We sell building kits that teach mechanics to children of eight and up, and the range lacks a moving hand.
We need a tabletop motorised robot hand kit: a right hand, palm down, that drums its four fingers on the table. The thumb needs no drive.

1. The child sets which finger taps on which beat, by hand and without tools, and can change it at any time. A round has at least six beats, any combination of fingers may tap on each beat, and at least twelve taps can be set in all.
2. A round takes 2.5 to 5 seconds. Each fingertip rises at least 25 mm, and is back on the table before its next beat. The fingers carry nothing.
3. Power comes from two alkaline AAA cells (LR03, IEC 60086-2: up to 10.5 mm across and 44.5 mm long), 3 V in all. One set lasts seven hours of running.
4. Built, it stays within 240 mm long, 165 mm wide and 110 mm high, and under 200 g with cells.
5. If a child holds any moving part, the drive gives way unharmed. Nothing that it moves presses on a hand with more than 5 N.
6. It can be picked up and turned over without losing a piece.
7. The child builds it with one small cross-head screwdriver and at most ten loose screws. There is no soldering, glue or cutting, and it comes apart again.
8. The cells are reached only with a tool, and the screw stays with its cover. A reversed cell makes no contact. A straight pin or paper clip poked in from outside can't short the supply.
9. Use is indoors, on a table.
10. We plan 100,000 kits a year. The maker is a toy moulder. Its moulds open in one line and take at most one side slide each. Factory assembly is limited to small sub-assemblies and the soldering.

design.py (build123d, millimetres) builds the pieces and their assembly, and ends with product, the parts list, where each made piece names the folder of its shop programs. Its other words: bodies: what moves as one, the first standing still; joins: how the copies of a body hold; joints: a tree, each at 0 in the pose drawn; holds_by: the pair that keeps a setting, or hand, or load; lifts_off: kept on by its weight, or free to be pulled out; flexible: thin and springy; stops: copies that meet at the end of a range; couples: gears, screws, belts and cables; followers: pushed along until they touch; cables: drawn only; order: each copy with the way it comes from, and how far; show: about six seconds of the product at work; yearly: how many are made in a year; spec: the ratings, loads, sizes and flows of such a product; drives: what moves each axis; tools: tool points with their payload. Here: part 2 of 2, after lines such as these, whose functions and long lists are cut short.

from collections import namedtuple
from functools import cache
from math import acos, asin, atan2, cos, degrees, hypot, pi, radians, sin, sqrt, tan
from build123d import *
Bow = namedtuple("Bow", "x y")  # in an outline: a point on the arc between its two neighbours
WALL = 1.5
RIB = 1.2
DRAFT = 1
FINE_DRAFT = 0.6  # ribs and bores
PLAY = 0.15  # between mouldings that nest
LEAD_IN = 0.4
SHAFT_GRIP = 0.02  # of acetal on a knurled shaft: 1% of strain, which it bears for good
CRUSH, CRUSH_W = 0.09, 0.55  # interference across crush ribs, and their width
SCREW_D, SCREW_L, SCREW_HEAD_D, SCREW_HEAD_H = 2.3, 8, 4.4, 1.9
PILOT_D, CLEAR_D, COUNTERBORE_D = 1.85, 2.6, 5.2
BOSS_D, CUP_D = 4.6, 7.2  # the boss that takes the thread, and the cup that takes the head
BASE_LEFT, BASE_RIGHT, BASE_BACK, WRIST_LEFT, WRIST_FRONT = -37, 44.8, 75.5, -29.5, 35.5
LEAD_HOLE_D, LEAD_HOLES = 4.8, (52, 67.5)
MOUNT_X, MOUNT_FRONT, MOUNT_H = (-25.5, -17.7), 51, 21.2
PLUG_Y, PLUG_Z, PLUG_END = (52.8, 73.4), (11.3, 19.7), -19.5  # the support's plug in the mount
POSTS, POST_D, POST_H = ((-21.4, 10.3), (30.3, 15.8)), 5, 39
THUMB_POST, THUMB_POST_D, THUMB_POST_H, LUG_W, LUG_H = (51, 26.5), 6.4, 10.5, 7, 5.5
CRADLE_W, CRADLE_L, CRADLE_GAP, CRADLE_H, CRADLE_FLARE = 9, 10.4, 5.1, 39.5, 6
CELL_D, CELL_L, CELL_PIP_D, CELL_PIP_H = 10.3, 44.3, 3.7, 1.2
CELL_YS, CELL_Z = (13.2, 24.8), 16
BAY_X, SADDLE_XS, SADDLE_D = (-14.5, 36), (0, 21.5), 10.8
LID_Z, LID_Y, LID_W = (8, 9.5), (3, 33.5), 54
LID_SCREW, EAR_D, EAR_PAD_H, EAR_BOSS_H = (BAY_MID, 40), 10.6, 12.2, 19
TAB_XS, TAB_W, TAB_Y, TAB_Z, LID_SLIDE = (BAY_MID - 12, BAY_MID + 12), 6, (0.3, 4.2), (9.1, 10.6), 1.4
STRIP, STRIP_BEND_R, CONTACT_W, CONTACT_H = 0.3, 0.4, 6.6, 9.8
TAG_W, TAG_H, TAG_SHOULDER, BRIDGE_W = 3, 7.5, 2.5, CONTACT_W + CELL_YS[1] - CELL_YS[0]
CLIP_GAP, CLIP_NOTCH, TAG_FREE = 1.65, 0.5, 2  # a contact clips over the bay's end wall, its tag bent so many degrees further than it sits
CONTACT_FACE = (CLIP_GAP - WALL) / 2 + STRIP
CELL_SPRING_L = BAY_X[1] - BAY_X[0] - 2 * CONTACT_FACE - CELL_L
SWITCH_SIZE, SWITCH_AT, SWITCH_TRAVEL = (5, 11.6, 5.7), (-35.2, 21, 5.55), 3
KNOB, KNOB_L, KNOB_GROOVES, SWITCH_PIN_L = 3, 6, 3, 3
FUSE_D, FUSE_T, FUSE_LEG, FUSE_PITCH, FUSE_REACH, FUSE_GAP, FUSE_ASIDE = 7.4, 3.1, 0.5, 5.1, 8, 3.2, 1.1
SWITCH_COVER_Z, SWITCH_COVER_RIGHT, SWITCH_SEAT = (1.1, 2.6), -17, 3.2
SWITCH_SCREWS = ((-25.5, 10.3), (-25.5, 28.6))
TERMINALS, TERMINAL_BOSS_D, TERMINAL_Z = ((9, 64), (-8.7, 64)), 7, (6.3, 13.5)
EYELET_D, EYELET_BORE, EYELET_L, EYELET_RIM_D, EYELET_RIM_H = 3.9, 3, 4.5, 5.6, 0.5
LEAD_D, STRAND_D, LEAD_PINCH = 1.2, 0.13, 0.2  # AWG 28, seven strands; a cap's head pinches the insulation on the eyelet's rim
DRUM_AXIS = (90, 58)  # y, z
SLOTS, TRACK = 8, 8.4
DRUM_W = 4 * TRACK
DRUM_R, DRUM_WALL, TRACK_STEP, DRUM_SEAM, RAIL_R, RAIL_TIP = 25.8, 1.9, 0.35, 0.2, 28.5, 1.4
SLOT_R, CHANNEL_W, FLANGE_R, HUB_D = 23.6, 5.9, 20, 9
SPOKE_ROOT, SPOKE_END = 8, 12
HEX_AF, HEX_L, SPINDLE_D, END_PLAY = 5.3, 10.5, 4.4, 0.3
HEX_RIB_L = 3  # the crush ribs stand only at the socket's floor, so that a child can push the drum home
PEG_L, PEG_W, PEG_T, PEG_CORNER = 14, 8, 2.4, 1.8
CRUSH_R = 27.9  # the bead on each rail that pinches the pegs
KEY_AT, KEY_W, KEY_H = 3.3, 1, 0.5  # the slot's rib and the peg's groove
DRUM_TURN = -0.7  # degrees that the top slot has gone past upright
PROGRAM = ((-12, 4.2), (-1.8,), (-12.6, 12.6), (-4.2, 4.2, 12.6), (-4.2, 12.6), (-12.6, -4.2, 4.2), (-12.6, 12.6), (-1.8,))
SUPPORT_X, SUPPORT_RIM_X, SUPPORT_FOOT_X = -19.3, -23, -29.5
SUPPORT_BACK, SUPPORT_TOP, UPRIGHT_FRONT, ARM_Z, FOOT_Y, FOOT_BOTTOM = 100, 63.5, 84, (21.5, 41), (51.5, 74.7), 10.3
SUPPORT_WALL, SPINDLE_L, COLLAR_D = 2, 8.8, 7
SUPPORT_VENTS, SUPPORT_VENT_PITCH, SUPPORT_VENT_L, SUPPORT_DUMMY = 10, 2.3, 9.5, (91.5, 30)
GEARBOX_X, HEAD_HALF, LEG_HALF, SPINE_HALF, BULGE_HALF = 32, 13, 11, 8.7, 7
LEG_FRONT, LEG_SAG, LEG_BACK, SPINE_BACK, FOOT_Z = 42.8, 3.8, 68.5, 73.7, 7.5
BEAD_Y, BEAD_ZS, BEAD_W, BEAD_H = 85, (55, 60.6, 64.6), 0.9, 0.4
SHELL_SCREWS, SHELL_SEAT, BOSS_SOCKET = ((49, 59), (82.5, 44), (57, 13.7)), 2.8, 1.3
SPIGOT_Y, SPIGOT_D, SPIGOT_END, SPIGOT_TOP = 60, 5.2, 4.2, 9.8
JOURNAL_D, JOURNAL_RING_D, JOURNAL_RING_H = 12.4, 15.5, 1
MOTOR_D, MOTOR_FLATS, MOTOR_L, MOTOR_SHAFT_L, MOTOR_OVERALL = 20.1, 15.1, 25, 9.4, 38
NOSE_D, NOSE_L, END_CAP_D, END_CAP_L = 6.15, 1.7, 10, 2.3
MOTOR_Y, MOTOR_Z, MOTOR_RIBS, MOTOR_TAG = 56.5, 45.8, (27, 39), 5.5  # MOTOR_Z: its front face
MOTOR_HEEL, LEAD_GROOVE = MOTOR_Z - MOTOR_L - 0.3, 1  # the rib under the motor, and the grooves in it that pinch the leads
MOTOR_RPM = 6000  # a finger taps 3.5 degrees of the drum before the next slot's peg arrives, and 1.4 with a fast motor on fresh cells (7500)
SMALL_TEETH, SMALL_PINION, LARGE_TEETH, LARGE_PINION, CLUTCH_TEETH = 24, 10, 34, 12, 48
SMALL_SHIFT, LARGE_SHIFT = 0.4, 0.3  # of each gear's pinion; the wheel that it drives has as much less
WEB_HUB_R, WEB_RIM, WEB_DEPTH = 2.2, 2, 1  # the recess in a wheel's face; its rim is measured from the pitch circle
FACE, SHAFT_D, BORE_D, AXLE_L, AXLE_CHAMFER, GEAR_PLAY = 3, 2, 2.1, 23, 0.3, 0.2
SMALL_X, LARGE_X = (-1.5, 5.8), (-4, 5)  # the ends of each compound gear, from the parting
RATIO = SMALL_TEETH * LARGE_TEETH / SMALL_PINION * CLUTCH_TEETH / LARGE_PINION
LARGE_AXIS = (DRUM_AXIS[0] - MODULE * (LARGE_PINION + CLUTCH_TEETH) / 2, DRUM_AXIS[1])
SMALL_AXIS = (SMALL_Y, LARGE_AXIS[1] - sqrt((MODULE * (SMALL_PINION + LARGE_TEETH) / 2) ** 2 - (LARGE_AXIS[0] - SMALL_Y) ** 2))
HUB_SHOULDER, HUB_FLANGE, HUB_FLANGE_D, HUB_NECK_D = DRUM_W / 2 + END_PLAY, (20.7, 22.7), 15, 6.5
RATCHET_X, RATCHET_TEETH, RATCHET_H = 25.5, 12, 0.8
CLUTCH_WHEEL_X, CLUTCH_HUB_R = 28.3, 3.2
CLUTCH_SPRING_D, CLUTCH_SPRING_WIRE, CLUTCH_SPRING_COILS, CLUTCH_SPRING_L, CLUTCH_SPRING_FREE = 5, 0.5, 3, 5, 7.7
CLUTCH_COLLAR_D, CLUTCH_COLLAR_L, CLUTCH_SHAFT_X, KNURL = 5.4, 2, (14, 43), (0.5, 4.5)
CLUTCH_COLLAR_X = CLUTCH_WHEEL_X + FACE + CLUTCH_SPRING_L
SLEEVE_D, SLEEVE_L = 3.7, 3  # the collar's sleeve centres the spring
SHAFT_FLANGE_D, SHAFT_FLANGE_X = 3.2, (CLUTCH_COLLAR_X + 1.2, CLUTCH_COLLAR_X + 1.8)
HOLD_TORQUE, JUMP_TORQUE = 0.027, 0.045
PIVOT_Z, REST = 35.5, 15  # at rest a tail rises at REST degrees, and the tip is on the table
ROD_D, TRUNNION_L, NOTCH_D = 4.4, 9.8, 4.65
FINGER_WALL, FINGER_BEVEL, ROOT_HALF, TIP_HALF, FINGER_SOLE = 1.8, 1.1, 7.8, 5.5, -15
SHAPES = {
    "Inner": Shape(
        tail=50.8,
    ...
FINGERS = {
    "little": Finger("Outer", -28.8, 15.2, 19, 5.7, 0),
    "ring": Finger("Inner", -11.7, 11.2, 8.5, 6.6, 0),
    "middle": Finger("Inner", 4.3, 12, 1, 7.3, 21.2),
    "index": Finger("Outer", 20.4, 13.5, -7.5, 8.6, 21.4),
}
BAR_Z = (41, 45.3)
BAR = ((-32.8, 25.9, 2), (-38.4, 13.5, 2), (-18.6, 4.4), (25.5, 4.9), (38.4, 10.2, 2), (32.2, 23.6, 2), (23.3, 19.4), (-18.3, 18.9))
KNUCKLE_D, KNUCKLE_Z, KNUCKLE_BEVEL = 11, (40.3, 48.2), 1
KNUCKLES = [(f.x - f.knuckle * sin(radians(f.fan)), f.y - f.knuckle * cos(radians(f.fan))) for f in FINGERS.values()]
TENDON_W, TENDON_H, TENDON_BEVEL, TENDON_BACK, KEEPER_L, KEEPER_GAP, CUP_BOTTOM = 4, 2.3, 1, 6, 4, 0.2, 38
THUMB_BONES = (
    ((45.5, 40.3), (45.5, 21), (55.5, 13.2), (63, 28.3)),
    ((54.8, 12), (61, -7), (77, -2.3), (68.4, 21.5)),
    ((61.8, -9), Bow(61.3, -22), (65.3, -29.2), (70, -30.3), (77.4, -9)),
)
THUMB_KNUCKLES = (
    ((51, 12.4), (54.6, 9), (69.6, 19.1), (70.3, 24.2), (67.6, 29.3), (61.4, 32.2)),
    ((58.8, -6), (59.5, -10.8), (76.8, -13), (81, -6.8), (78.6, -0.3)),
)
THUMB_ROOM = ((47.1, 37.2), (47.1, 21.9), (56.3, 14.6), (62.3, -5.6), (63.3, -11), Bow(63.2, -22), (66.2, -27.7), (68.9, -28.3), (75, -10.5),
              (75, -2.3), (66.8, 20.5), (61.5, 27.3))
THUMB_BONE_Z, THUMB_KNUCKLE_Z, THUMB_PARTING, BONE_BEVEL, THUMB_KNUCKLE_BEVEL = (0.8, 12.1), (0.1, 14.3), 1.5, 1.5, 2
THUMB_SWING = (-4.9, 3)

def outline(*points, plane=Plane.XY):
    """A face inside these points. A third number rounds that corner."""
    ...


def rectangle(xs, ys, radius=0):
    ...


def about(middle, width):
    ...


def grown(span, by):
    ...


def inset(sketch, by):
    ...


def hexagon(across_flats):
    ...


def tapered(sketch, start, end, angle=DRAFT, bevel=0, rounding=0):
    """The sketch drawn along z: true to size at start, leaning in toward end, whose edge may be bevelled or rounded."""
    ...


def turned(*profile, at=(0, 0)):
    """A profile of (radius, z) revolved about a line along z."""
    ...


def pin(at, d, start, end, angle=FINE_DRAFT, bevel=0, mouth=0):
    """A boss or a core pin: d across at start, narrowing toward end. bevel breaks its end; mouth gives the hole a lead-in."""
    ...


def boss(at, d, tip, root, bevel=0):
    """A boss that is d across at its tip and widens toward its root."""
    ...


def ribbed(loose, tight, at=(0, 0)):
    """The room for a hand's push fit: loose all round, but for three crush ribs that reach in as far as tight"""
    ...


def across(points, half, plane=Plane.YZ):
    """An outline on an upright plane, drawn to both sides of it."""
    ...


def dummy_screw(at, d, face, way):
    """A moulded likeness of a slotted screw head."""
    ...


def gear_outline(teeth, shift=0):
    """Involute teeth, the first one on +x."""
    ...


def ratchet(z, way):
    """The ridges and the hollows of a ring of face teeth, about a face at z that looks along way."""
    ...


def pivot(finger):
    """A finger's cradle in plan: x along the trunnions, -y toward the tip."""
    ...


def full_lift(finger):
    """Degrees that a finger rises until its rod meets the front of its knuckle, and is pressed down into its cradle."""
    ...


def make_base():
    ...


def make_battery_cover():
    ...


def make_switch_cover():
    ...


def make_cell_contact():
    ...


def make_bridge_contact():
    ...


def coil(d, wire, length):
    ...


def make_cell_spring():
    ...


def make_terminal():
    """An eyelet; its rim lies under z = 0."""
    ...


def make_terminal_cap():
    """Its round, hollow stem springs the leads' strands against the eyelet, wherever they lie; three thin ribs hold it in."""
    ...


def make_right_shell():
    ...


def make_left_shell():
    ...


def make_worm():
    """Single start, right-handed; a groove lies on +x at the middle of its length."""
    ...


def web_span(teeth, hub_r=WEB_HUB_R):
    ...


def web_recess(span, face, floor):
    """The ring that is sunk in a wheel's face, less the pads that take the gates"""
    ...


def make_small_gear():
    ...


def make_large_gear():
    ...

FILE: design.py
def make_clutch_wheel():
    """z is the hand's x, as for the hub and the drum."""
    ridges, hollows = ratchet(RATCHET_X, -1)
    back = CLUTCH_WHEEL_X + FACE
    with BuildPart() as wheel:
        extrude(Pos(Z=CLUTCH_WHEEL_X) * gear_outline(CLUTCH_TEETH, -LARGE_SHIFT), amount=FACE, dir=(0, 0, 1))
        add(pin((0, 0), HUB_NECK_D, RATCHET_X, CLUTCH_WHEEL_X, angle=0))
        add(ridges)
        add(hollows, mode=Mode.SUBTRACT)
        add(web_recess(web_span(CLUTCH_TEETH, CLUTCH_HUB_R), back, back - WEB_DEPTH), mode=Mode.SUBTRACT)
        add(pin((0, 0), BORE_D, back, RATCHET_X - 1, angle=0, mouth=0.2), mode=Mode.SUBTRACT)
    return wheel.part


def make_clutch_hub():
    ridges, hollows = ratchet(RATCHET_X, 1)
    (under, over), neck, journal = HUB_FLANGE, HUB_NECK_D / 2, JOURNAL_D / 2
    with BuildPart() as hub:
        floor = HUB_SHOULDER + WALL
        add(turned((0, HUB_SHOULDER), (journal - LEAD_IN, HUB_SHOULDER), (journal - 0.05, HUB_SHOULDER + LEAD_IN), (journal, under),
                   (HUB_FLANGE_D / 2 - 0.05, under), (HUB_FLANGE_D / 2, over), (journal - RIB, over), (journal - RIB - 0.1, floor),
                   (neck + 0.1, floor), (neck, RATCHET_X), (0, RATCHET_X)))
        add(tapered(hexagon(HEX_AF), HUB_SHOULDER, HUB_SHOULDER - HEX_L, FINE_DRAFT, bevel=LEAD_IN))
        add(ridges)
        add(hollows, mode=Mode.SUBTRACT)
        seat = CLUTCH_SHAFT_X[0] + KNURL[1]
        add(pin((0, 0), SHAFT_D + 0.2, RATCHET_X + 1, seat), mode=Mode.SUBTRACT)
        add(pin((0, 0), SHAFT_D - SHAFT_GRIP, seat, CLUTCH_SHAFT_X[0], angle=0), mode=Mode.SUBTRACT)
        add(pin((0, 0), SHAFT_D + 0.2, HUB_SHOULDER - HEX_L, CLUTCH_SHAFT_X[0] - 1), mode=Mode.SUBTRACT)  # coring
    return hub.part


def make_clutch_collar():
    with BuildPart() as collar:
        add(pin((0, 0), CLUTCH_COLLAR_D, 0, CLUTCH_COLLAR_L, angle=0, bevel=0.3))
        add(pin((0, 0), SLEEVE_D, 0, -SLEEVE_L, angle=0))
        seat = SHAFT_FLANGE_X[0] - CLUTCH_COLLAR_X
        add(pin((0, 0), SHAFT_FLANGE_D + 0.1, CLUTCH_COLLAR_L, seat), mode=Mode.SUBTRACT)
        add(pin((0, 0), BORE_D, seat, -SLEEVE_L, angle=0, mouth=0.2), mode=Mode.SUBTRACT)
    return collar.part


def make_clutch_spring():
    return coil(CLUTCH_SPRING_D, CLUTCH_SPRING_WIRE, CLUTCH_SPRING_L)


def axle(length):
    with BuildPart() as rod:
        Cylinder(SHAFT_D / 2, length, align=(Align.CENTER, Align.CENTER, Align.MIN))
        chamfer(rod.edges().filter_by(GeomType.CIRCLE), AXLE_CHAMFER)
    return rod.part


def make_gear_axle():
    return axle(AXLE_L)


def make_clutch_shaft():
    start, end = CLUTCH_SHAFT_X
    with BuildPart() as shaft:
        add(axle(end - start))
        add(pin((0, 0), SHAFT_FLANGE_D, *[x - start for x in SHAFT_FLANGE_X], angle=0))
    return shaft.part


# ---------------------------------------------------------------- Drum, pegs and support


def make_drum():
    half, lean, fine = DRUM_W / 2, tan(radians(DRAFT)), tan(radians(FINE_DRAFT))
    inner, step = DRUM_R - DRUM_WALL, DRUM_R - TRACK * lean
    side, slot = CHANNEL_W / 2, PEG_T / 2 + 0.05
    channel = outline((SLOT_R - DRUM_WALL, -side), (DRUM_R + 0.5, -side), (RAIL_R, -slot - RAIL_TIP), (RAIL_R, slot + RAIL_TIP), (DRUM_R + 0.5, side),
                      (SLOT_R - DRUM_WALL, side))
    key = about(SLOT_R + KEY_AT, KEY_W)
    groove = outline((SLOT_R, -slot), (key[0], -slot), (key[0], KEY_H - slot), (key[1], KEY_H - slot), (key[1], -slot), (RAIL_R + 1, -slot),
                     (RAIL_R + 1, slot), (SLOT_R, slot))
    near, far = SPOKE_ROOT / 2, SPOKE_END / 2
    reach = sqrt(FLANGE_R**2 - far**2)
    window = outline((near + 1.2, near, 0.5), (reach, far, 1.5), Bow(FLANGE_R * sqrt(0.5), FLANGE_R * sqrt(0.5)), (far, reach, 1.5),
                     (near, near + 1.2, 0.5))
    # Two beads with drafted flanks and a straight crest run the slot's length, and spring the rails apart on a peg
    reach_z = half - LEAD_IN
    near_r, far_r = about(CRUSH_R, CRUSH_W)
    ridge = ((near_r, 0), (far_r, 0), (far_r - reach_z * fine, reach_z), (near_r + reach_z * fine, reach_z))
    crush = [across(ridge, 0.2, Plane.XZ.offset(way * ((PEG_T - CRUSH) / 2 + 0.2))) for way in (-1, 1)]
    with BuildPart() as drum:
        # One half: the rim with its middle seam and its track step, the web, the hub, four ribs and eight channels
        add(turned((0, 0), (DRUM_R + DRUM_SEAM, 0), (DRUM_R, DRUM_SEAM), (step, TRACK), (step - TRACK_STEP, TRACK),
                   (step - TRACK_STEP - TRACK * lean, half), (inner + half * fine, half), (inner, WALL / 2), (HUB_D / 2, WALL / 2),
                   (HUB_D / 2 - half * lean, half), (0, half)))
        with PolarLocations(0, 4):
            add(tapered(window, 0, WALL, angle=0), mode=Mode.SUBTRACT)
            add(tapered(rectangle((HUB_D / 2 - 1, SLOT_R - 0.6), about(0, WALL)), 0, half - 0.5, FINE_DRAFT))
        with PolarLocations(0, SLOTS):
            add(tapered(channel, 0, half, FINE_DRAFT))
            add(tapered(groove, 0, half, -FINE_DRAFT), mode=Mode.SUBTRACT)
            add(crush)
        mirror(about=Plane.XY)
        bottom = HUB_SHOULDER - HEX_L - 0.5
        add(ribbed(*[tapered(hexagon(HEX_AF + fit), half, bottom, FINE_DRAFT) for fit in (PLAY, -CRUSH)]), mode=Mode.SUBTRACT)
        add(tapered(hexagon(HEX_AF + PLAY), half, bottom + HEX_RIB_L, FINE_DRAFT), mode=Mode.SUBTRACT)
        add(tapered(hexagon(HEX_AF + 2 * LEAD_IN), half, half - 2 * LEAD_IN, 45), mode=Mode.SUBTRACT)
        add(pin((0, 0), SPINDLE_D + 0.3, -half, bottom, mouth=LEAD_IN), mode=Mode.SUBTRACT)
    return drum.part


def make_peg():
    side = PEG_W / 2
    with BuildPart() as peg:
        # The root is square, so that the whole width guides it along the slot
        extrude(outline((0, -side), (PEG_L, -side, PEG_CORNER), (PEG_L, side, PEG_CORNER), (0, side)), amount=PEG_T / 2, both=True)
        chamfer(peg.edges().filter_by(Axis.Z, reverse=True), 0.3)
        with Locations((KEY_AT, 0, PEG_T / 2)):
            Box(KEY_W + 0.2, PEG_W + 1, 2 * (KEY_H + 0.1), mode=Mode.SUBTRACT)
    return peg.part


def support_depth():
    """All that lies on the drum's side of the support's rim, which ramps out to the foot."""
    far, rim, foot = 150, SUPPORT_RIM_X, SUPPORT_FOOT_X
    with BuildPart() as depth:
        add(across(((-far, foot), (FOOT_Y[1] - 1, foot), (UPRIGHT_FRONT + 4, rim), (far, rim), (far, far), (-far, far)), far, Plane.XZ))
        add(across(((-far, foot), (ARM_Z[0] + 7, foot), (ARM_Z[1] - 2, rim), (far, rim), (far, far), (-far, far)), far), mode=Mode.INTERSECT)
    return depth.part


def make_drum_support():
    """x and y are the hand's y and z; a tray that is open away from the drum."""
    (low, high), front, plate = ARM_Z, FOOT_Y[0], SUPPORT_X - SUPPORT_WALL
    plan = outline((front, low), (SUPPORT_BACK, low, 2), (SUPPORT_BACK, SUPPORT_TOP, 2.5), (UPRIGHT_FRONT, SUPPORT_TOP, 2.5),
                   (UPRIGHT_FRONT, high, 2.5), (front + 1.5, high, 2.5))
    with BuildPart() as support:
        add(tapered(plan, SUPPORT_FOOT_X, SUPPORT_X, bevel=LEAD_IN))
        add(tapered(rectangle(FOOT_Y, (FOOT_BOTTOM, low + 1)), SUPPORT_FOOT_X, MOUNT_X[0] + 0.1))
        add(tapered(inset(plan, SUPPORT_WALL), SUPPORT_FOOT_X, plate), mode=Mode.SUBTRACT)
        add(tapered(rectangle(grown(FOOT_Y, -SUPPORT_WALL - 0.1), (PLUG_Z[1], low + SUPPORT_WALL + 0.5)), SUPPORT_FOOT_X, MOUNT_X[0] - WALL),
            mode=Mode.SUBTRACT)
        add(support_depth(), mode=Mode.INTERSECT)
        add(tapered(rectangle(grown(PLUG_Y, -0.1), grown(PLUG_Z, -0.1)), MOUNT_X[0], PLUG_END, FINE_DRAFT, bevel=LEAD_IN))
        crush = [(grown(PLUG_Y, CRUSH / 2), about(sum(PLUG_Z) / 2, RIB))] + [(about(y, RIB), grown(PLUG_Z, CRUSH / 2)) for y in grown(PLUG_Y, -4)]
        add([tapered(rectangle(*spans), MOUNT_X[0], PLUG_END - 1, angle=0, bevel=0.2) for spans in crush])  # crush ribs
        add(tapered(rectangle(grown(PLUG_Y, -WALL), grown(PLUG_Z, -WALL)), PLUG_END, SUPPORT_FOOT_X + WALL), mode=Mode.SUBTRACT)
        add(pin(DRUM_AXIS, COLLAR_D, SUPPORT_X - 0.1, -HUB_SHOULDER))
        add(pin(DRUM_AXIS, SPINDLE_D, -HUB_SHOULDER, SUPPORT_X + SPINDLE_L, bevel=LEAD_IN))
        for k in range(SUPPORT_VENTS):
            upright = rectangle(about((UPRIGHT_FRONT + SUPPORT_BACK) / 2, SUPPORT_VENT_L), about(SUPPORT_TOP - 4 - k * SUPPORT_VENT_PITCH, BEAD_W))
            arm = rectangle(about(front + 5 + k * SUPPORT_VENT_PITCH, BEAD_W), about((low + high) / 2 + 0.5, SUPPORT_VENT_L))
            add([tapered(vent, plate + 0.1, plate - BEAD_H, angle=0) for vent in (upright, arm)])
        add(dummy_screw(SUPPORT_DUMMY, 6.5, plate, -1))
    return support.part


# ---------------------------------------------------------------- Fingers, hinge cover and thumb


def forward(points):
    """A finger's profile as y and z: its tip points to -y."""
    return [type(p)(-p[0], p[1]) if isinstance(p, Bow) else (-p[0], p[1]) for p in points]


def finger_plan(shape, wall):
    """Parallel as far as the first knuckle, then narrowing to the tip."""
    start, bend, end = shape.root[0][0] + wall - (0 if wall else 1), shape.first[-1][0], shape.tip[-1][0]
    root, tip = ROOT_HALF - wall, TIP_HALF - wall
    return tapered(outline((root, -start), (-root, -start), (-root, -bend), (-tip, -end - 1), (tip, -end - 1), (root, -bend)), FINGER_SOLE, -FINGER_SOLE)


def finger_under(shape):
    """All that lies under a finger's lower edge."""
    (back, low), (end, sole) = shape.under[0], shape.under[-1]
    return across(forward(((back - 2, low), *shape.under, (end + 30, sole), (end + 30, -40), (back - 2, -40))), 40)


def mitred(points, by):
    """A clockwise outline with every side moved inward."""
    out = []
    for before, here, after in zip(points[-1:] + points[:-1], points, points[1:] + points[:1]):
        first, second = (Vector(q[1] - p[1], p[0] - q[0]).normalized() for p, q in ((before, here), (here, after)))
        spot = Vector(*here) + (first + second) * (by / (1 + first.dot(second)))
        out.append(Bow(spot.X, spot.Y) if isinstance(here, Bow) else (spot.X, spot.Y))
    return tuple(out)


def finger_bone(shape, crest):
    """One bone or knuckle ridge, solid to the sole: a loft from side to side, which bevels its edges."""
    (back, _), (front, _), bend, end = crest[0], crest[-1], shape.first[-1][0], shape.tip[-1][0] + 1
    profile = (*crest, (front + 0.1, 2 * FINGER_SOLE), (back, 2 * FINGER_SOLE))
    narrowing = (ROOT_HALF - TIP_HALF) / (end - bend) if front > bend else 0
    half = lambda u, w: ROOT_HALF - narrowing * (u - bend) - (w - FINGER_SOLE) * tan(radians(DRAFT))
    sections = []
    for side, bevel in ((-1, 1.3), (-1, 0), (1, 0), (1, 1.3)):
        points = mitred(profile, bevel * FINGER_BEVEL)
        spots = [(side * (half(u, w) + (bevel - 1) * FINGER_BEVEL), -u, w) for u, w in points]
        edges = []
        for k, point in enumerate(points):
            if isinstance(point, Bow):
                edges.append(Edge.make_three_point_arc(*spots[k - 1 : k + 2]))
            elif not isinstance(points[(k + 1) % len(points)], Bow):
                edges.append(Edge.make_line(spots[k], spots[(k + 1) % len(points)]))
        sections.append(Face(Wire(edges)))
    with BuildPart() as bone:
        loft(sections, ruled=True)
    return bone.part


def finger_room(shape):
    """The hollow under a finger"""
    down = lambda p, by=FINGER_WALL: (p[0], p[1] - by)
    (start, _), (end, sole), (nose_u, nose_w) = shape.root[0], shape.tip[-1], shape.tip[1]
    crest = (down(shape.root[0]), down(shape.root[1]), down(shape.first[1], 2.6), down(shape.first[-2], 2.6), Bow(*down(shape.middle[1])),
             down(shape.second[1], 3.2), (shape.second[-1][0] - 1.5, shape.second[-1][1] - 1), Bow(nose_u - 1.5, nose_w - 1.1),
             (end - 1.9, sole), (end - 1.8, FINGER_SOLE - 1), (start, FINGER_SOLE - 1))
    with BuildPart() as room:
        add(across(forward(crest), 2 * ROOT_HALF))
        add(finger_plan(shape, FINGER_WALL), mode=Mode.INTERSECT)
        split(bisect_by=Plane((0, -start - FINGER_WALL, FINGER_SOLE), z_dir=(0, -1, -tan(radians(DRAFT)))))
    return room.part

def finger(shape):
    """The rod lies along y, the trunnions along x."""
    back, lean = shape.root[0][0], -FINGER_SOLE * tan(radians(DRAFT))
    with BuildPart() as body:
        for crest in (shape.root, shape.first, shape.middle, shape.second, shape.tip):
            add(finger_bone(shape, crest))
        add(finger_plan(shape, 0), mode=Mode.INTERSECT)
        add(across(forward(((back, 0), (back + lean, -FINGER_SOLE), (0, -FINGER_SOLE), (0, FINGER_SOLE), (back + lean, FINGER_SOLE))), 2 * ROOT_HALF),
            mode=Mode.SUBTRACT)
        add(finger_under(shape), mode=Mode.SUBTRACT)
        add(Rot(-90, 0, 0) * pin((0, 0), ROD_D, -back - 1, shape.tail, angle=0, bevel=0.2))
        add(finger_room(shape), mode=Mode.SUBTRACT)
        with BuildPart() as trunnions:
            Cylinder(ROD_D / 2 + 0.02, TRUNNION_L, rotation=(0, 90, 0))
            chamfer(trunnions.edges().filter_by(GeomType.CIRCLE), 0.3)
        with BuildSketch(Plane.XY.offset(ROD_D / 2 - 0.5)):  # a triangle or a square tells the two kinds apart
            with Locations((0, 4.5)):
                RegularPolygon(1.3, shape.mark, rotation=90 if shape.mark == 3 else 45)
        extrude(amount=0.7)
    return body.part


def make_inner_finger():
    return finger(SHAPES["Inner"])


def make_outer_finger():
    return finger(SHAPES["Outer"])


def make_hinge_cover():
    (low, top), plan = BAR_Z, outline(*BAR)
    ceiling = top - WALL
    r, tip = KEEPER_L / 2, PIVOT_Z + ROD_D / 2 + KEEPER_GAP
    with BuildPart() as cover:
        add(tapered(plan, low, top, rounding=0.5))
        for f, at in zip(FINGERS.values(), KNUCKLES):
            add(pin(at, KNUCKLE_D, low, KNUCKLE_Z[1], bevel=KNUCKLE_BEVEL))
            add(pin(at, KNUCKLE_D, low, KNUCKLE_Z[0]))
            add(pivot(f) * tapered(rectangle(about(0, TENDON_W), (2 - f.knuckle, TENDON_BACK)), top - 0.2, top + TENDON_H, bevel=TENDON_BEVEL))
        add(tapered(inset(plan, WALL), KNUCKLE_Z[0], ceiling), mode=Mode.SUBTRACT)
        for f, at in zip(FINGERS.values(), KNUCKLES):
            add(pin(at, KNUCKLE_D - 2 * WALL, KNUCKLE_Z[0], KNUCKLE_Z[1] - WALL, bevel=0.5), mode=Mode.SUBTRACT)
            for side in (-1, 1):  # lugs that keep the trunnions in their notches
                with BuildPart():
                    add(pivot(f) * across(((-r - 0.1, ceiling + 0.1), (-r, tip + r), Bow(0, tip), (r, tip + r), (r + 0.1, ceiling + 0.1)), CRADLE_W))
                    cheek = rectangle((side * (CRADLE_GAP / 2 + 0.1), side * (CRADLE_W / 2 - 0.3)), about(0, CRADLE_L))
                    add(pivot(f) * tapered(cheek, ceiling + 0.1, tip - 1), mode=Mode.INTERSECT)
        for at in POSTS:
            add(boss(at, CUP_D, CUP_BOTTOM, ceiling + 0.1))
            add(pin(at, COUNTERBORE_D, top, POST_H + WALL), mode=Mode.SUBTRACT)
            add(pin(at, POST_D + 0.2, CUP_BOTTOM, POST_H, mouth=0.3), mode=Mode.SUBTRACT)
            add(pin(at, CLEAR_D, POST_H, POST_H + WALL, angle=0), mode=Mode.SUBTRACT)
    return cover.part


def thumb_notch():
    return tapered(rectangle((BASE_RIGHT - 1, THUMB_POST[0]), about(THUMB_POST[1], LUG_W + 1)), 0, LUG_H + 0.4)


def make_thumb():
    with BuildPart() as thumb:
        for plans, (low, top), bevel in ((THUMB_BONES, THUMB_BONE_Z, BONE_BEVEL), (THUMB_KNUCKLES, THUMB_KNUCKLE_Z, THUMB_KNUCKLE_BEVEL)):
            for plan in plans:
                add(tapered(outline(*plan), THUMB_PARTING, top, bevel=bevel))
                add(tapered(outline(*plan), THUMB_PARTING, low, 35))
        add(tapered(outline(*THUMB_ROOM), 0, THUMB_POST_H), mode=Mode.SUBTRACT)
        for plan in THUMB_KNUCKLES:
            add(tapered(inset(outline(*plan), WALL + 0.1), 0, THUMB_KNUCKLE_Z[1] - WALL - 0.2, bevel=THUMB_KNUCKLE_BEVEL / 2), mode=Mode.SUBTRACT)
        add(boss(THUMB_POST, THUMB_POST_D + 2 * RIB, LUG_H + 0.4, THUMB_POST_H + 0.1))
        add(thumb_notch(), mode=Mode.SUBTRACT)
        sockets = [pin(THUMB_POST, THUMB_POST_D + fit, LUG_H + 0.4, THUMB_POST_H, mouth=0.3) for fit in (0.2, -CRUSH)]
        add(ribbed(*sockets, THUMB_POST), mode=Mode.SUBTRACT)
    return thumb.part


# ---------------------------------------------------------------- Bought parts


def make_motor_can():
    with BuildPart() as can:
        with BuildSketch():
            Circle(MOTOR_D / 2)
            Rectangle(MOTOR_FLATS, MOTOR_D + 1, mode=Mode.INTERSECT)
        extrude(amount=-MOTOR_L)
        fillet(can.faces().sort_by(Axis.Z)[-1].edges(), 0.8)
        add(pin((0, 0), NOSE_D, 0, NOSE_L, angle=0))
        add(pin((0, 0), END_CAP_D, -MOTOR_L, -MOTOR_L - END_CAP_L, angle=0))
        with Locations(*[(MOTOR_FLATS / 2 + 0.5, side * MOTOR_TAG, 1.5 - MOTOR_L) for side in (-1, 1)]):
            Box(1, 1.5, 2.5)  # solder tags
        add(pin((0, 0), SHAFT_D + 0.06, NOSE_L, -MOTOR_L - END_CAP_L, angle=0), mode=Mode.SUBTRACT)
    return can.part


def make_motor_rotor():
    with BuildPart() as rotor:
        add(pin((0, 0), SHAFT_D, MOTOR_SHAFT_L - MOTOR_OVERALL, MOTOR_SHAFT_L, angle=0, bevel=0.2))
    return rotor.part


def make_switch_body():
    """11.6 x 5.7 x 5, without ears; the face with the knob lies on x = 0, and the three pins point to +x."""
    deep, long, high = SWITCH_SIZE
    with BuildPart() as body:
        with Locations((deep / 2, 0, 0)):
            Box(deep, long, high)
        with Locations(*[(deep + SWITCH_PIN_L / 2, k * SWITCH_TRAVEL, 0) for k in (-1, 0, 1)]):
            Box(SWITCH_PIN_L, 0.5, 1.2)
        Box(deep, KNOB + SWITCH_TRAVEL, KNOB + 0.1, mode=Mode.SUBTRACT)
    return body.part


def make_switch_knob():
    inside = SWITCH_SIZE[0] / 2 - 0.05
    with BuildPart() as knob:
        add(tapered(rectangle((-KNOB_L, inside), about(0, KNOB)), *about(0, KNOB), angle=0))
        with Locations((-KNOB_L, 0, 0)), GridLocations(0, KNOB / (KNOB_GROOVES + 1), 1, KNOB_GROOVES):
            Box(0.35, 0.35, KNOB, rotation=(0, 0, 45), mode=Mode.SUBTRACT)
    return knob.part


def make_fuse():
    """Its disc lies level; the first leg's foot is soldered to a tag on x = 0."""
    with BuildPart() as fuse:
        with Locations((-FUSE_REACH, FUSE_PITCH / 2, 0)):
            Cylinder(FUSE_D / 2, FUSE_T)
        add(tapered(rectangle((-FUSE_REACH, 0), about(0, FUSE_LEG)), *about(0, FUSE_LEG), angle=0))
        add(tapered(rectangle((-FUSE_LEG, 0), about(0, FUSE_LEG)), *about(0, 5 * FUSE_LEG), angle=0))
        add(tapered(rectangle((-FUSE_REACH, -FUSE_GAP), about(FUSE_PITCH, FUSE_LEG)), *about(0, FUSE_LEG), angle=0))
    return fuse.part


def make_cell():
    r, body = CELL_D / 2, CELL_L - CELL_PIP_H
    with BuildPart() as cell:
        add(turned((0, 0), (r - 0.4, 0), (r, 0.5), (r, body - 0.5), (r - 0.4, body), (CELL_PIP_D / 2, body), (CELL_PIP_D / 2, CELL_L), (0, CELL_L)))
    return cell.part


def make_screw():
    r, head = SCREW_D / 2, SCREW_HEAD_D / 2
    with BuildPart() as screw:
        add(turned((0, -SCREW_L), (0.25, -SCREW_L), (r, 0.8 * SCREW_D - SCREW_L), (r, 0), (head, 0), (head, 1.1), (head - 0.75, SCREW_HEAD_H),
                   (0, SCREW_HEAD_H)))
        with Locations((0, 0, SCREW_HEAD_H)):
            Box(2.4, 0.5, 2, mode=Mode.SUBTRACT)
            Box(0.5, 2.4, 2, mode=Mode.SUBTRACT)
    return screw.part


# ---------------------------------------------------------------- Places


def sideways(x, axis=(0, 0), turn=0):
    """A piece's z along the hand's x, turned about it."""
    return Plane.YZ.location * Location((*axis, x), (0, 0, turn))


def finger_place(f):
    return pivot(f) * Location((0, 0, PIVOT_Z), (REST - f.lift, 0, 0))


def from_below(at, z):
    return Location((*at, z), (180, 0, 0))


DRUM_PLACE = sideways(0, DRUM_AXIS, 90 + DRUM_TURN)
PEGS = [(slot, x) for slot, xs in enumerate(PROGRAM) for x in xs]
# Each gear is turned so that its teeth stand in its neighbour's gaps
MESH = degrees(atan2(LARGE_AXIS[1] - SMALL_AXIS[1], LARGE_AXIS[0] - SMALL_AXIS[0]))
LARGE_TURN = 180 / LARGE_PINION - DRUM_TURN * CLUTCH_TEETH / LARGE_PINION
SMALL_TURN = MESH + 180 / SMALL_PINION + (MESH - LARGE_TURN) * LARGE_TEETH / SMALL_PINION
WORM_TURN = SMALL_TURN * SMALL_TEETH % 360
CLIP_Z, (BAY_LEFT, BAY_RIGHT) = LID_Z[1] + CLIP_NOTCH, grown(BAY_X, -CONTACT_FACE)
TAG_X, SOLDER_Z = BAY_X[0] - WALL / 2 - CLIP_GAP / 2 - STRIP, CLIP_Z + TAG_H - 1.5
RIM_Z, LEAD_GAP = TERMINAL_Z[0] - EYELET_RIM_H, LEAD_D - LEAD_PINCH
FLIP = Rot(180, 0, 0)

if __name__ == "__main__":
    inner_finger, outer_finger, peg, screw = make_inner_finger(), make_outer_finger(), make_peg(), make_screw()
    gear_axle, contact, cell_spring, cell = make_gear_axle(), make_cell_contact(), make_cell_spring(), make_cell()
    terminal, terminal_cap = make_terminal(), make_terminal_cap()
    assembly = Compound(children=[
        Location() * make_base(),  # Base-1
        Location() * make_battery_cover(),  # Battery cover-1
        Location() * make_switch_cover(),  # Switch cover-1
        Location() * make_hinge_cover(),  # Hinge cover-1
        Location() * make_thumb(),  # Thumb-1
        finger_place(FINGERS["little"]) * outer_finger,  # Outer finger-1
        finger_place(FINGERS["ring"]) * inner_finger,  # Inner finger-1
        finger_place(FINGERS["middle"]) * inner_finger,  # Inner finger-2
        finger_place(FINGERS["index"]) * outer_finger,  # Outer finger-2
        sideways(GEARBOX_X) * make_right_shell(),  # Right shell-1
        sideways(GEARBOX_X) * make_left_shell(),  # Left shell-1
        Location((GEARBOX_X, MOTOR_Y, MOTOR_Z)) * make_motor_can(),  # Motor can-1
        Location((GEARBOX_X, MOTOR_Y, MOTOR_Z)) * make_motor_rotor(),  # Motor rotor-1
        Location((GEARBOX_X, MOTOR_Y, SMALL_AXIS[1]), (0, 0, 90 + WORM_TURN)) * make_worm(),  # Worm-1
        *[sideways(GEARBOX_X - AXLE_L / 2, at) * gear_axle for at in (LARGE_AXIS, SMALL_AXIS)],  # Gear axle
        sideways(GEARBOX_X + SMALL_X[0] + FACE, SMALL_AXIS, SMALL_TURN) * make_small_gear(),  # Small gear-1
        sideways(GEARBOX_X + LARGE_X[1] - FACE, LARGE_AXIS, LARGE_TURN) * FLIP * make_large_gear(),  # Large gear-1
        DRUM_PLACE * make_clutch_wheel(),  # Clutch wheel-1
        DRUM_PLACE * make_clutch_hub(),  # Clutch hub-1
        DRUM_PLACE * Pos(Z=CLUTCH_SHAFT_X[0]) * make_clutch_shaft(),  # Clutch shaft-1
        DRUM_PLACE * Pos(Z=CLUTCH_WHEEL_X + FACE) * make_clutch_spring(),  # Clutch spring-1
        DRUM_PLACE * Pos(Z=CLUTCH_COLLAR_X) * make_clutch_collar(),  # Clutch collar-1
        DRUM_PLACE * make_drum(),  # Drum-1
        *[DRUM_PLACE * Rot(Z=slot * 360 / SLOTS) * Location((SLOT_R, 0, x), (90, 0, 0)) * peg for slot, x in PEGS],  # Peg
        sideways(0) * make_drum_support(),  # Drum support-1
        *[Location((BAY_X[0] - WALL / 2, y, CLIP_Z)) * contact for y in CELL_YS],  # Cell contact
        Location((BAY_X[1] + WALL / 2, sum(CELL_YS) / 2, CLIP_Z), (0, 0, 180)) * make_bridge_contact(),  # Bridge contact-1
        sideways(BAY_RIGHT, (CELL_YS[0], CELL_Z)) * FLIP * cell_spring,  # Cell spring-1
        sideways(BAY_LEFT, (CELL_YS[1], CELL_Z)) * cell_spring,  # Cell spring-2
        sideways(BAY_RIGHT - CELL_SPRING_L, (CELL_YS[0], CELL_Z)) * FLIP * cell,  # Cell-1
        sideways(BAY_LEFT + CELL_SPRING_L, (CELL_YS[1], CELL_Z)) * cell,  # Cell-2
        Location(SWITCH_AT) * make_switch_body(),  # Switch body-1
        Location(SWITCH_AT) * Pos(Y=SWITCH_TRAVEL / 2) * make_switch_knob(),  # Switch knob-1
        Location((TAG_X, CELL_YS[0] + FUSE_ASIDE, SOLDER_Z)) * make_fuse(),  # Fuse-1
        *[Location((*at, TERMINAL_Z[0])) * terminal for at in TERMINALS],  # Terminal
        *[Location((*at, RIM_Z - LEAD_GAP)) * terminal_cap for at in TERMINALS],  # Terminal cap
        *[sideways(GEARBOX_X + SHELL_SEAT, at) * screw for at in SHELL_SCREWS],  # Screw
        from_below((GEARBOX_X, SPIGOT_Y), SPIGOT_END - RIB) * screw,  # Screw-4
        *[Location((*at, POST_H + WALL)) * screw for at in POSTS],  # Screw
        from_below(LID_SCREW, LID_Z[0]) * screw,  # Screw-7
        *[from_below(at, SWITCH_SEAT) * screw for at in SWITCH_SCREWS],  # Screw
    ])

GREY, ORANGE, BLACK, WHITE = "#b9babc plastic", "#f39c1f plastic", "#242426 plastic", "#f1efe8 plastic"
MOULDINGS = {
    "Base": ("ABS", GREY), "Switch cover": ("ABS", GREY), "Drum": ("ABS", GREY),
    "Battery cover": ("ABS", ORANGE), "Hinge cover": ("ABS", ORANGE), "Drum support": ("ABS", ORANGE),
    "Right shell": ("ABS", ORANGE), "Left shell": ("ABS", ORANGE), "Clutch hub": ("acetal (POM)", ORANGE),
    "Inner finger": ("ABS", BLACK), "Outer finger": ("ABS", BLACK), "Thumb": ("ABS", BLACK), "Peg": ("ABS", BLACK), "Terminal cap": ("HDPE", BLACK),
    "Worm": ("acetal (POM)", WHITE), "Small gear": ("PA6", WHITE), "Large gear": ("acetal (POM)", WHITE),
    "Clutch wheel": ("PA6", WHITE), "Clutch collar": ("acetal (POM)", WHITE),
}
METALS = {
    "Gear axle": ("cold-heading steel C10C", "nickel"), "Clutch shaft": ("cold-heading steel C10C", "nickel"), "Terminal": ("brass C260", "nickel"),
    "Cell contact": ("brass C260", "nickel"), "Bridge contact": ("brass C260", "nickel"),
    "Cell spring": ("spring steel", "nickel"), "Clutch spring": ("spring steel", "steel"),
}
MOTOR = f"DC motor, 130 size, knurled shaft, 3 V 0.11 A at {MOTOR_RPM} rpm"
SWITCH = "miniature slide switch 1P2T, 30 V 1 A"
FUSE = "resettable fuse, radial leads, holds 0.25 A, trips at 0.5 A"
PEG_NAMES = [f"Peg-{k + 1}" for k in range(len(PEGS))]
FINGER_COPIES = dict(zip(FINGERS, ("Outer finger-1", "Inner finger-1", "Inner finger-2", "Outer finger-2")))
UP, DOWN, LEFT, RIGHT = [0, 0, 1], [0, 0, -1], [-1, 0, 0], [1, 0, 0]


def track_pegs(k):
    """The pegs that pass the tail of the k-th finger from the left."""
    return [name for name, (_, x) in zip(PEG_NAMES, PEGS) if int(x // TRACK) + 2 == k]


def fingertip(f):
    along, height = SHAPES[f.kind].tip[-1]
    return [round(v, 1) for v in (finger_place(f) * Pos(0, -along, height)).position]


def put(*copies, way=None, travel=None):
    return {"put": list(copies), **({"from": way, "travel": travel} if way else {})}


def lead(colour, *points):
    return {"d": LEAD_D, "finish": f"{colour} plastic", "through": [["frame", list(at), list(way)] for at, way in points]}


def from_motor(k):
    """From the motor's k-th tag through its groove, and out of the gearbox's foot."""
    x, y = GEARBOX_X + MOTOR_FLATS / 2 + 0.9, about(MOTOR_Y, 2 * MOTOR_TAG)[k]
    return ((x, y, MOTOR_Z - MOTOR_L + 0.25), DOWN), ((x, y, MOTOR_HEEL - WALL), DOWN), ((GEARBOX_X, LEAD_HOLES[k], FOOT_Z), DOWN)


def at_terminal(at, side):
    """Where a lead's insulation ends, pinched between an eyelet's rim and the head of its cap."""
    return (at[0] + side * EYELET_D / 2, at[1], LEAD_Z), (-side, 0, 0)


def bare_end(at, side):
    """The stripped end, its strands side by side, that a cap's stem wedges against the eyelet's bore."""
    x, y = at[0] + side * (EYELET_BORE - STRAND_D) / 2, at[1]
    return lead("", at_terminal(at, side), ((x, y, TERMINAL_Z[0] + 0.5), UP), ((x, y, TERMINAL_Z[0] + 3), UP)) | {"d": STRAND_D, "finish": "copper"}


PIN_X, LEAD_Z = SWITCH_AT[0] + SWITCH_SIZE[0] + SWITCH_PIN_L, RIM_Z - LEAD_GAP / 2
PLUS, MINUS = TERMINALS
COVERED_PEGS = [name for name, (slot, _) in zip(PEG_NAMES, PEGS) if slot in (3, 4)]  # the two slots that stand behind the support

product = {
    "name": "Motorised robot hand",
    "yearly": 100000,
    "pieces": {
        **{name: {"folder": name.lower().replace(" ", "_"), "material": material, "finish": finish, "flexible": name.endswith("contact")}
           for name, (material, finish) in (MOULDINGS | METALS).items()},
        "Motor can": {"bought": MOTOR, "material": "steel", "finish": "zinc steel", "grams": 14},
        "Motor rotor": {"bought": MOTOR, "material": "steel", "finish": "steel", "grams": 1},
        "Switch body": {"bought": SWITCH, "material": "steel", "finish": "nickel", "grams": 0.7},
        "Switch knob": {"bought": SWITCH, "material": "PA6", "finish": BLACK, "grams": 0.1},
        "Fuse": {"bought": FUSE, "material": "HDPE", "finish": ORANGE, "grams": 0.4},
        "Cell": {"bought": "CELL AAA", "grams": 11.5},  # alkaline
        "Screw": {"bought": f"TAPPING {SCREW_D}x{SCREW_L}"},
    },
    "bodies": {
        "frame": ["Base-1"],
        # The clutch wheel is held by its ratchet alone: when the drum jams it lifts 0.8 and runs on by itself
        "drum": ["Drum-1", "Clutch hub-1", "Clutch shaft-1", "Clutch wheel-1", "Clutch spring-1", "Clutch collar-1", *PEG_NAMES],
        "large gear": ["Large gear-1"],
        "small gear": ["Small gear-1"],
        "rotor": ["Motor rotor-1", "Worm-1"],
        **{f"{name} finger": [copy] for name, copy in FINGER_COPIES.items()},
        "thumb": ["Thumb-1"],
        "knob": ["Switch knob-1"],
    },
    "joins": [
        ["Worm-1", "Motor rotor-1", "press"],
        ["Clutch shaft-1", "Clutch hub-1", "press"],
        *[[f"Terminal-{k}", "Base-1", "press"] for k in (1, 2)],
        # The next four are light push fits that the owner makes and undoes by hand; the drum's torque goes through its hexagon
        ["Drum-1", "Clutch hub-1", "press"],
        ["Drum support-1", "Base-1", "press"],
        *[[name, "Drum-1", "press"] for name in PEG_NAMES],
        *[[f"Terminal cap-{k}", f"Terminal-{k}", "press"] for k in (1, 2)],
        *[[name, "Base-1", "press"] for name in ("Cell contact-1", "Cell contact-2", "Bridge contact-1")],
        ["Screw-7", "Battery cover-1", "snap"],
        ["Cell spring-1", "Bridge contact-1", "solder"],
        ["Cell spring-2", "Cell contact-2", "solder"],
        ["Fuse-1", "Cell contact-1", "solder"],
    ],
    "joints": [
        {"name": "drum", "type": "hinge", "on": "frame", "moves": "drum", "at": [0, *DRUM_AXIS], "axis": RIGHT},
        {"name": "large gear", "type": "hinge", "on": "frame", "moves": "large gear", "at": [GEARBOX_X, *LARGE_AXIS], "axis": RIGHT},
        {"name": "small gear", "type": "hinge", "on": "frame", "moves": "small gear", "at": [GEARBOX_X, *SMALL_AXIS], "axis": RIGHT},
        {"name": "motor", "type": "hinge", "on": "frame", "moves": "rotor", "at": [GEARBOX_X, MOTOR_Y, MOTOR_Z], "axis": UP},
        # A finger's range ends at the table; with the hand picked up it sinks DROOP further, onto its cradle's wall
        *[{"name": name, "type": "hinge", "on": "frame", "moves": f"{name} finger", "at": [f.x, f.y, PIVOT_Z],
           "axis": [-cos(radians(f.fan)), sin(radians(f.fan)), 0], "range": [-f.lift, full_lift(f) - f.lift]} for name, f in FINGERS.items()],
        # The thumb's crush ribs keep it on its post, also upside down, and it pulls off by hand
        {"name": "thumb", "type": "hinge", "on": "frame", "moves": "thumb", "at": [*THUMB_POST, THUMB_POST_H - 2], "axis": UP,
         "range": list(THUMB_SWING), "holds_by": ["Thumb-1", "Base-1"], "lifts_off": True},
        {"name": "switch", "type": "slide", "on": "frame", "moves": "knob", "at": list(SWITCH_AT), "axis": [0, 1, 0], "range": [-SWITCH_TRAVEL, 0]},
    ],
    "stops": [
        *[{"joint": name, "at": full_lift(f) - f.lift, "between": [FINGER_COPIES[name], "Hinge cover-1"]} for name, f in FINGERS.items()],
        *[{"joint": "thumb", "at": at, "between": ["Thumb-1", "Base-1"]} for at in THUMB_SWING],
        *[{"joint": "switch", "at": at, "between": ["Switch knob-1", "Switch body-1"]} for at in (-SWITCH_TRAVEL, 0)],
    ],
    "couples": [
        {"follows": "large gear", "drive": "drum", "ratio": -CLUTCH_TEETH / LARGE_PINION, "between": ["Large gear-1", "Clutch wheel-1"]},
        {"follows": "small gear", "drive": "large gear", "ratio": -LARGE_TEETH / SMALL_PINION, "between": ["Small gear-1", "Large gear-1"]},
        {"follows": "motor", "drive": "small gear", "ratio": SMALL_TEETH, "between": ["Worm-1", "Small gear-1"]},
    ],
    "followers": [{"joint": name, "between": [copy, *track_pegs(k)], "toward": -1} for k, (name, copy) in enumerate(FINGER_COPIES.items())],
    # At 1.4 N mm and 0.4 A the motor gives 0.11 N m at the drum, a quarter getting through the gears; the clutch sets the limits.
    # Four fingers at once ask 0.013 N m. The worm, with 5.7 degrees of lead, locks itself.
    "drives": [{"joint": "drum", "by": ["Motor can-1", "Motor rotor-1"], "rated": HOLD_TORQUE, "peak": JUMP_TORQUE,
                "speed": round(6 * MOTOR_RPM / RATIO), "brake": False}],
    # One rail: 3 V from two alkaline AAA cells in series; 0.11 A running, 0.2 A with the clutch jumping, 0.6 A as the motor starts.
    # Plus contact - resettable fuse - slide switch (the only control and stop) - red terminal - motor - black terminal - minus contact.
    # There is no driver, brake, encoder, sensor or fan.
    "cables": [
        lead("red", ((TAG_X - FUSE_GAP - LEAD_D / 2, CELL_YS[0] + FUSE_ASIDE + FUSE_PITCH, SOLDER_Z - FUSE_LEG / 2), DOWN),
             ((-22, 20.2, 9), (-0.6, 0.1, -0.8)), ((PIN_X, *SWITCH_AT[1:]), LEFT)),
        lead("red", ((PIN_X, SWITCH_AT[1] + SWITCH_TRAVEL, SWITCH_AT[2]), RIGHT), ((-20.5, 33, 5.2), (0, 1, 0)), ((-6, 50, LEAD_Z), (1, 0.7, 0)),
             ((2.2, 59.5, LEAD_Z), (0.2, 1, 0)), at_terminal(PLUS, -1)),
        lead("black", ((TAG_X, CELL_YS[1], SOLDER_Z), LEFT), ((-20, 28, 11), (0, 0.6, -0.8)), ((-19, 36, 7), (0, 1, -0.2)),
             ((-18, 56, LEAD_Z), (0, 1, 0)), at_terminal(MINUS, -1)),
        lead("red", *from_motor(1), ((GEARBOX_X - 5, LEAD_HOLES[1], 2.5), LEFT), at_terminal(PLUS, 1)),
        lead("black", *from_motor(0), ((GEARBOX_X - 5, LEAD_HOLES[0], 2.5), LEFT), ((8, 53, 2.8), (-1, 0.1, 0)),
             ((-1.9, 59.5, 4.5), (-0.2, 1, 0.2)), at_terminal(MINUS, 1)),
        *[bare_end(terminal, side) for terminal in TERMINALS for side in (-1, 1)],
    ],
    "order": [
        put("Base-1"),
        put("Terminal-1", "Terminal-2", way=DOWN, travel=15),
        {"group": "bridge", "steps": [put("Bridge contact-1"), put("Cell spring-1", way=LEFT, travel=10)]},
        {"group": "minus contact", "steps": [put("Cell contact-2"), put("Cell spring-2", way=RIGHT, travel=10)]},
        {"group": "plus contact", "steps": [put("Cell contact-1"), put("Fuse-1", way=LEFT, travel=10)]},
        put("@plus contact", way=DOWN, travel=25),
        put("@minus contact", way=DOWN, travel=25),
        put("@bridge", way=DOWN, travel=25),
        put("Switch body-1", "Switch knob-1", way=DOWN, travel=12),
        put("Switch cover-1", way=DOWN, travel=12),
        put("Screw-8", "Screw-9", way=DOWN, travel=14),
        {"group": "motor", "steps": [put("Motor can-1", "Motor rotor-1"), put("Worm-1", way=UP, travel=12)]},
        {"group": "clutch", "steps": [
            put("Clutch shaft-1"),
            *[put(copy, way=LEFT, travel=32) for copy in ("Clutch collar-1", "Clutch spring-1", "Clutch wheel-1", "Clutch hub-1")],
        ]},
        {"group": "gearbox", "steps": [
            put("Right shell-1"),
            *[put(copy, way=LEFT, travel=40)
              for copy in ("@motor", "Gear axle-1", "Large gear-1", "Gear axle-2", "Small gear-1", "@clutch", "Left shell-1")],
            put("Screw-1", "Screw-2", "Screw-3", way=RIGHT, travel=25),
        ]},
        put("@gearbox", way=UP, travel=40),
        put("Screw-4", way=DOWN, travel=14),
        put("Terminal cap-1", "Terminal cap-2", way=DOWN, travel=12),
        put("Drum-1", way=LEFT, travel=60),
        *[{"put": [FINGER_COPIES[name]], "path": [[0, 0, 8], [-10 * sin(radians(f.fan)), -10 * cos(radians(f.fan)), 0], [0, 0, 60]]}
          for name, f in FINGERS.items()],
        put("Hinge cover-1", way=UP, travel=25),
        put("Screw-5", "Screw-6", way=UP, travel=20),
        # The owner fits the support straight after the drum, and these pegs last, with their slots turned clear of it
        *[put(name, way=LEFT, travel=DRUM_W + PEG_W) for name in COVERED_PEGS[::-1]],
        put("Drum support-1", way=LEFT, travel=25),
        put("Thumb-1", way=UP, travel=30),
        put("Cell-1", "Cell-2", way=DOWN, travel=25),
        {"put": ["Battery cover-1"], "path": [[0, LID_SLIDE, 0], [0, 0, -15]]},
        put("Screw-7", way=DOWN, travel=20),
        *[put(name, way=LEFT, travel=DRUM_W + 2 * PEG_W) for name in PEG_NAMES[::-1] if name not in COVERED_PEGS],
    ],
    # The fingers only tap and carry nothing
    "tools": [{"on": FINGER_COPIES[name], "at": fingertip(f), "payload_kg": 0} for name, f in FINGERS.items()],
    "show": [{"move": {"drum": 585}, "seconds": 5.5, "steady": True}, {"move": {"switch": -SWITCH_TRAVEL}, "seconds": 0.5}],
    "spec": {"grams": 170, "volts": 3, "watts": 0.35, "run_hours": 7,
             "work": [{"drive": "drum", "by": "motor", "out": "middle", "travel": 20, "newtons": 4, "rated": 1000 * HOLD_TORQUE}]},
}
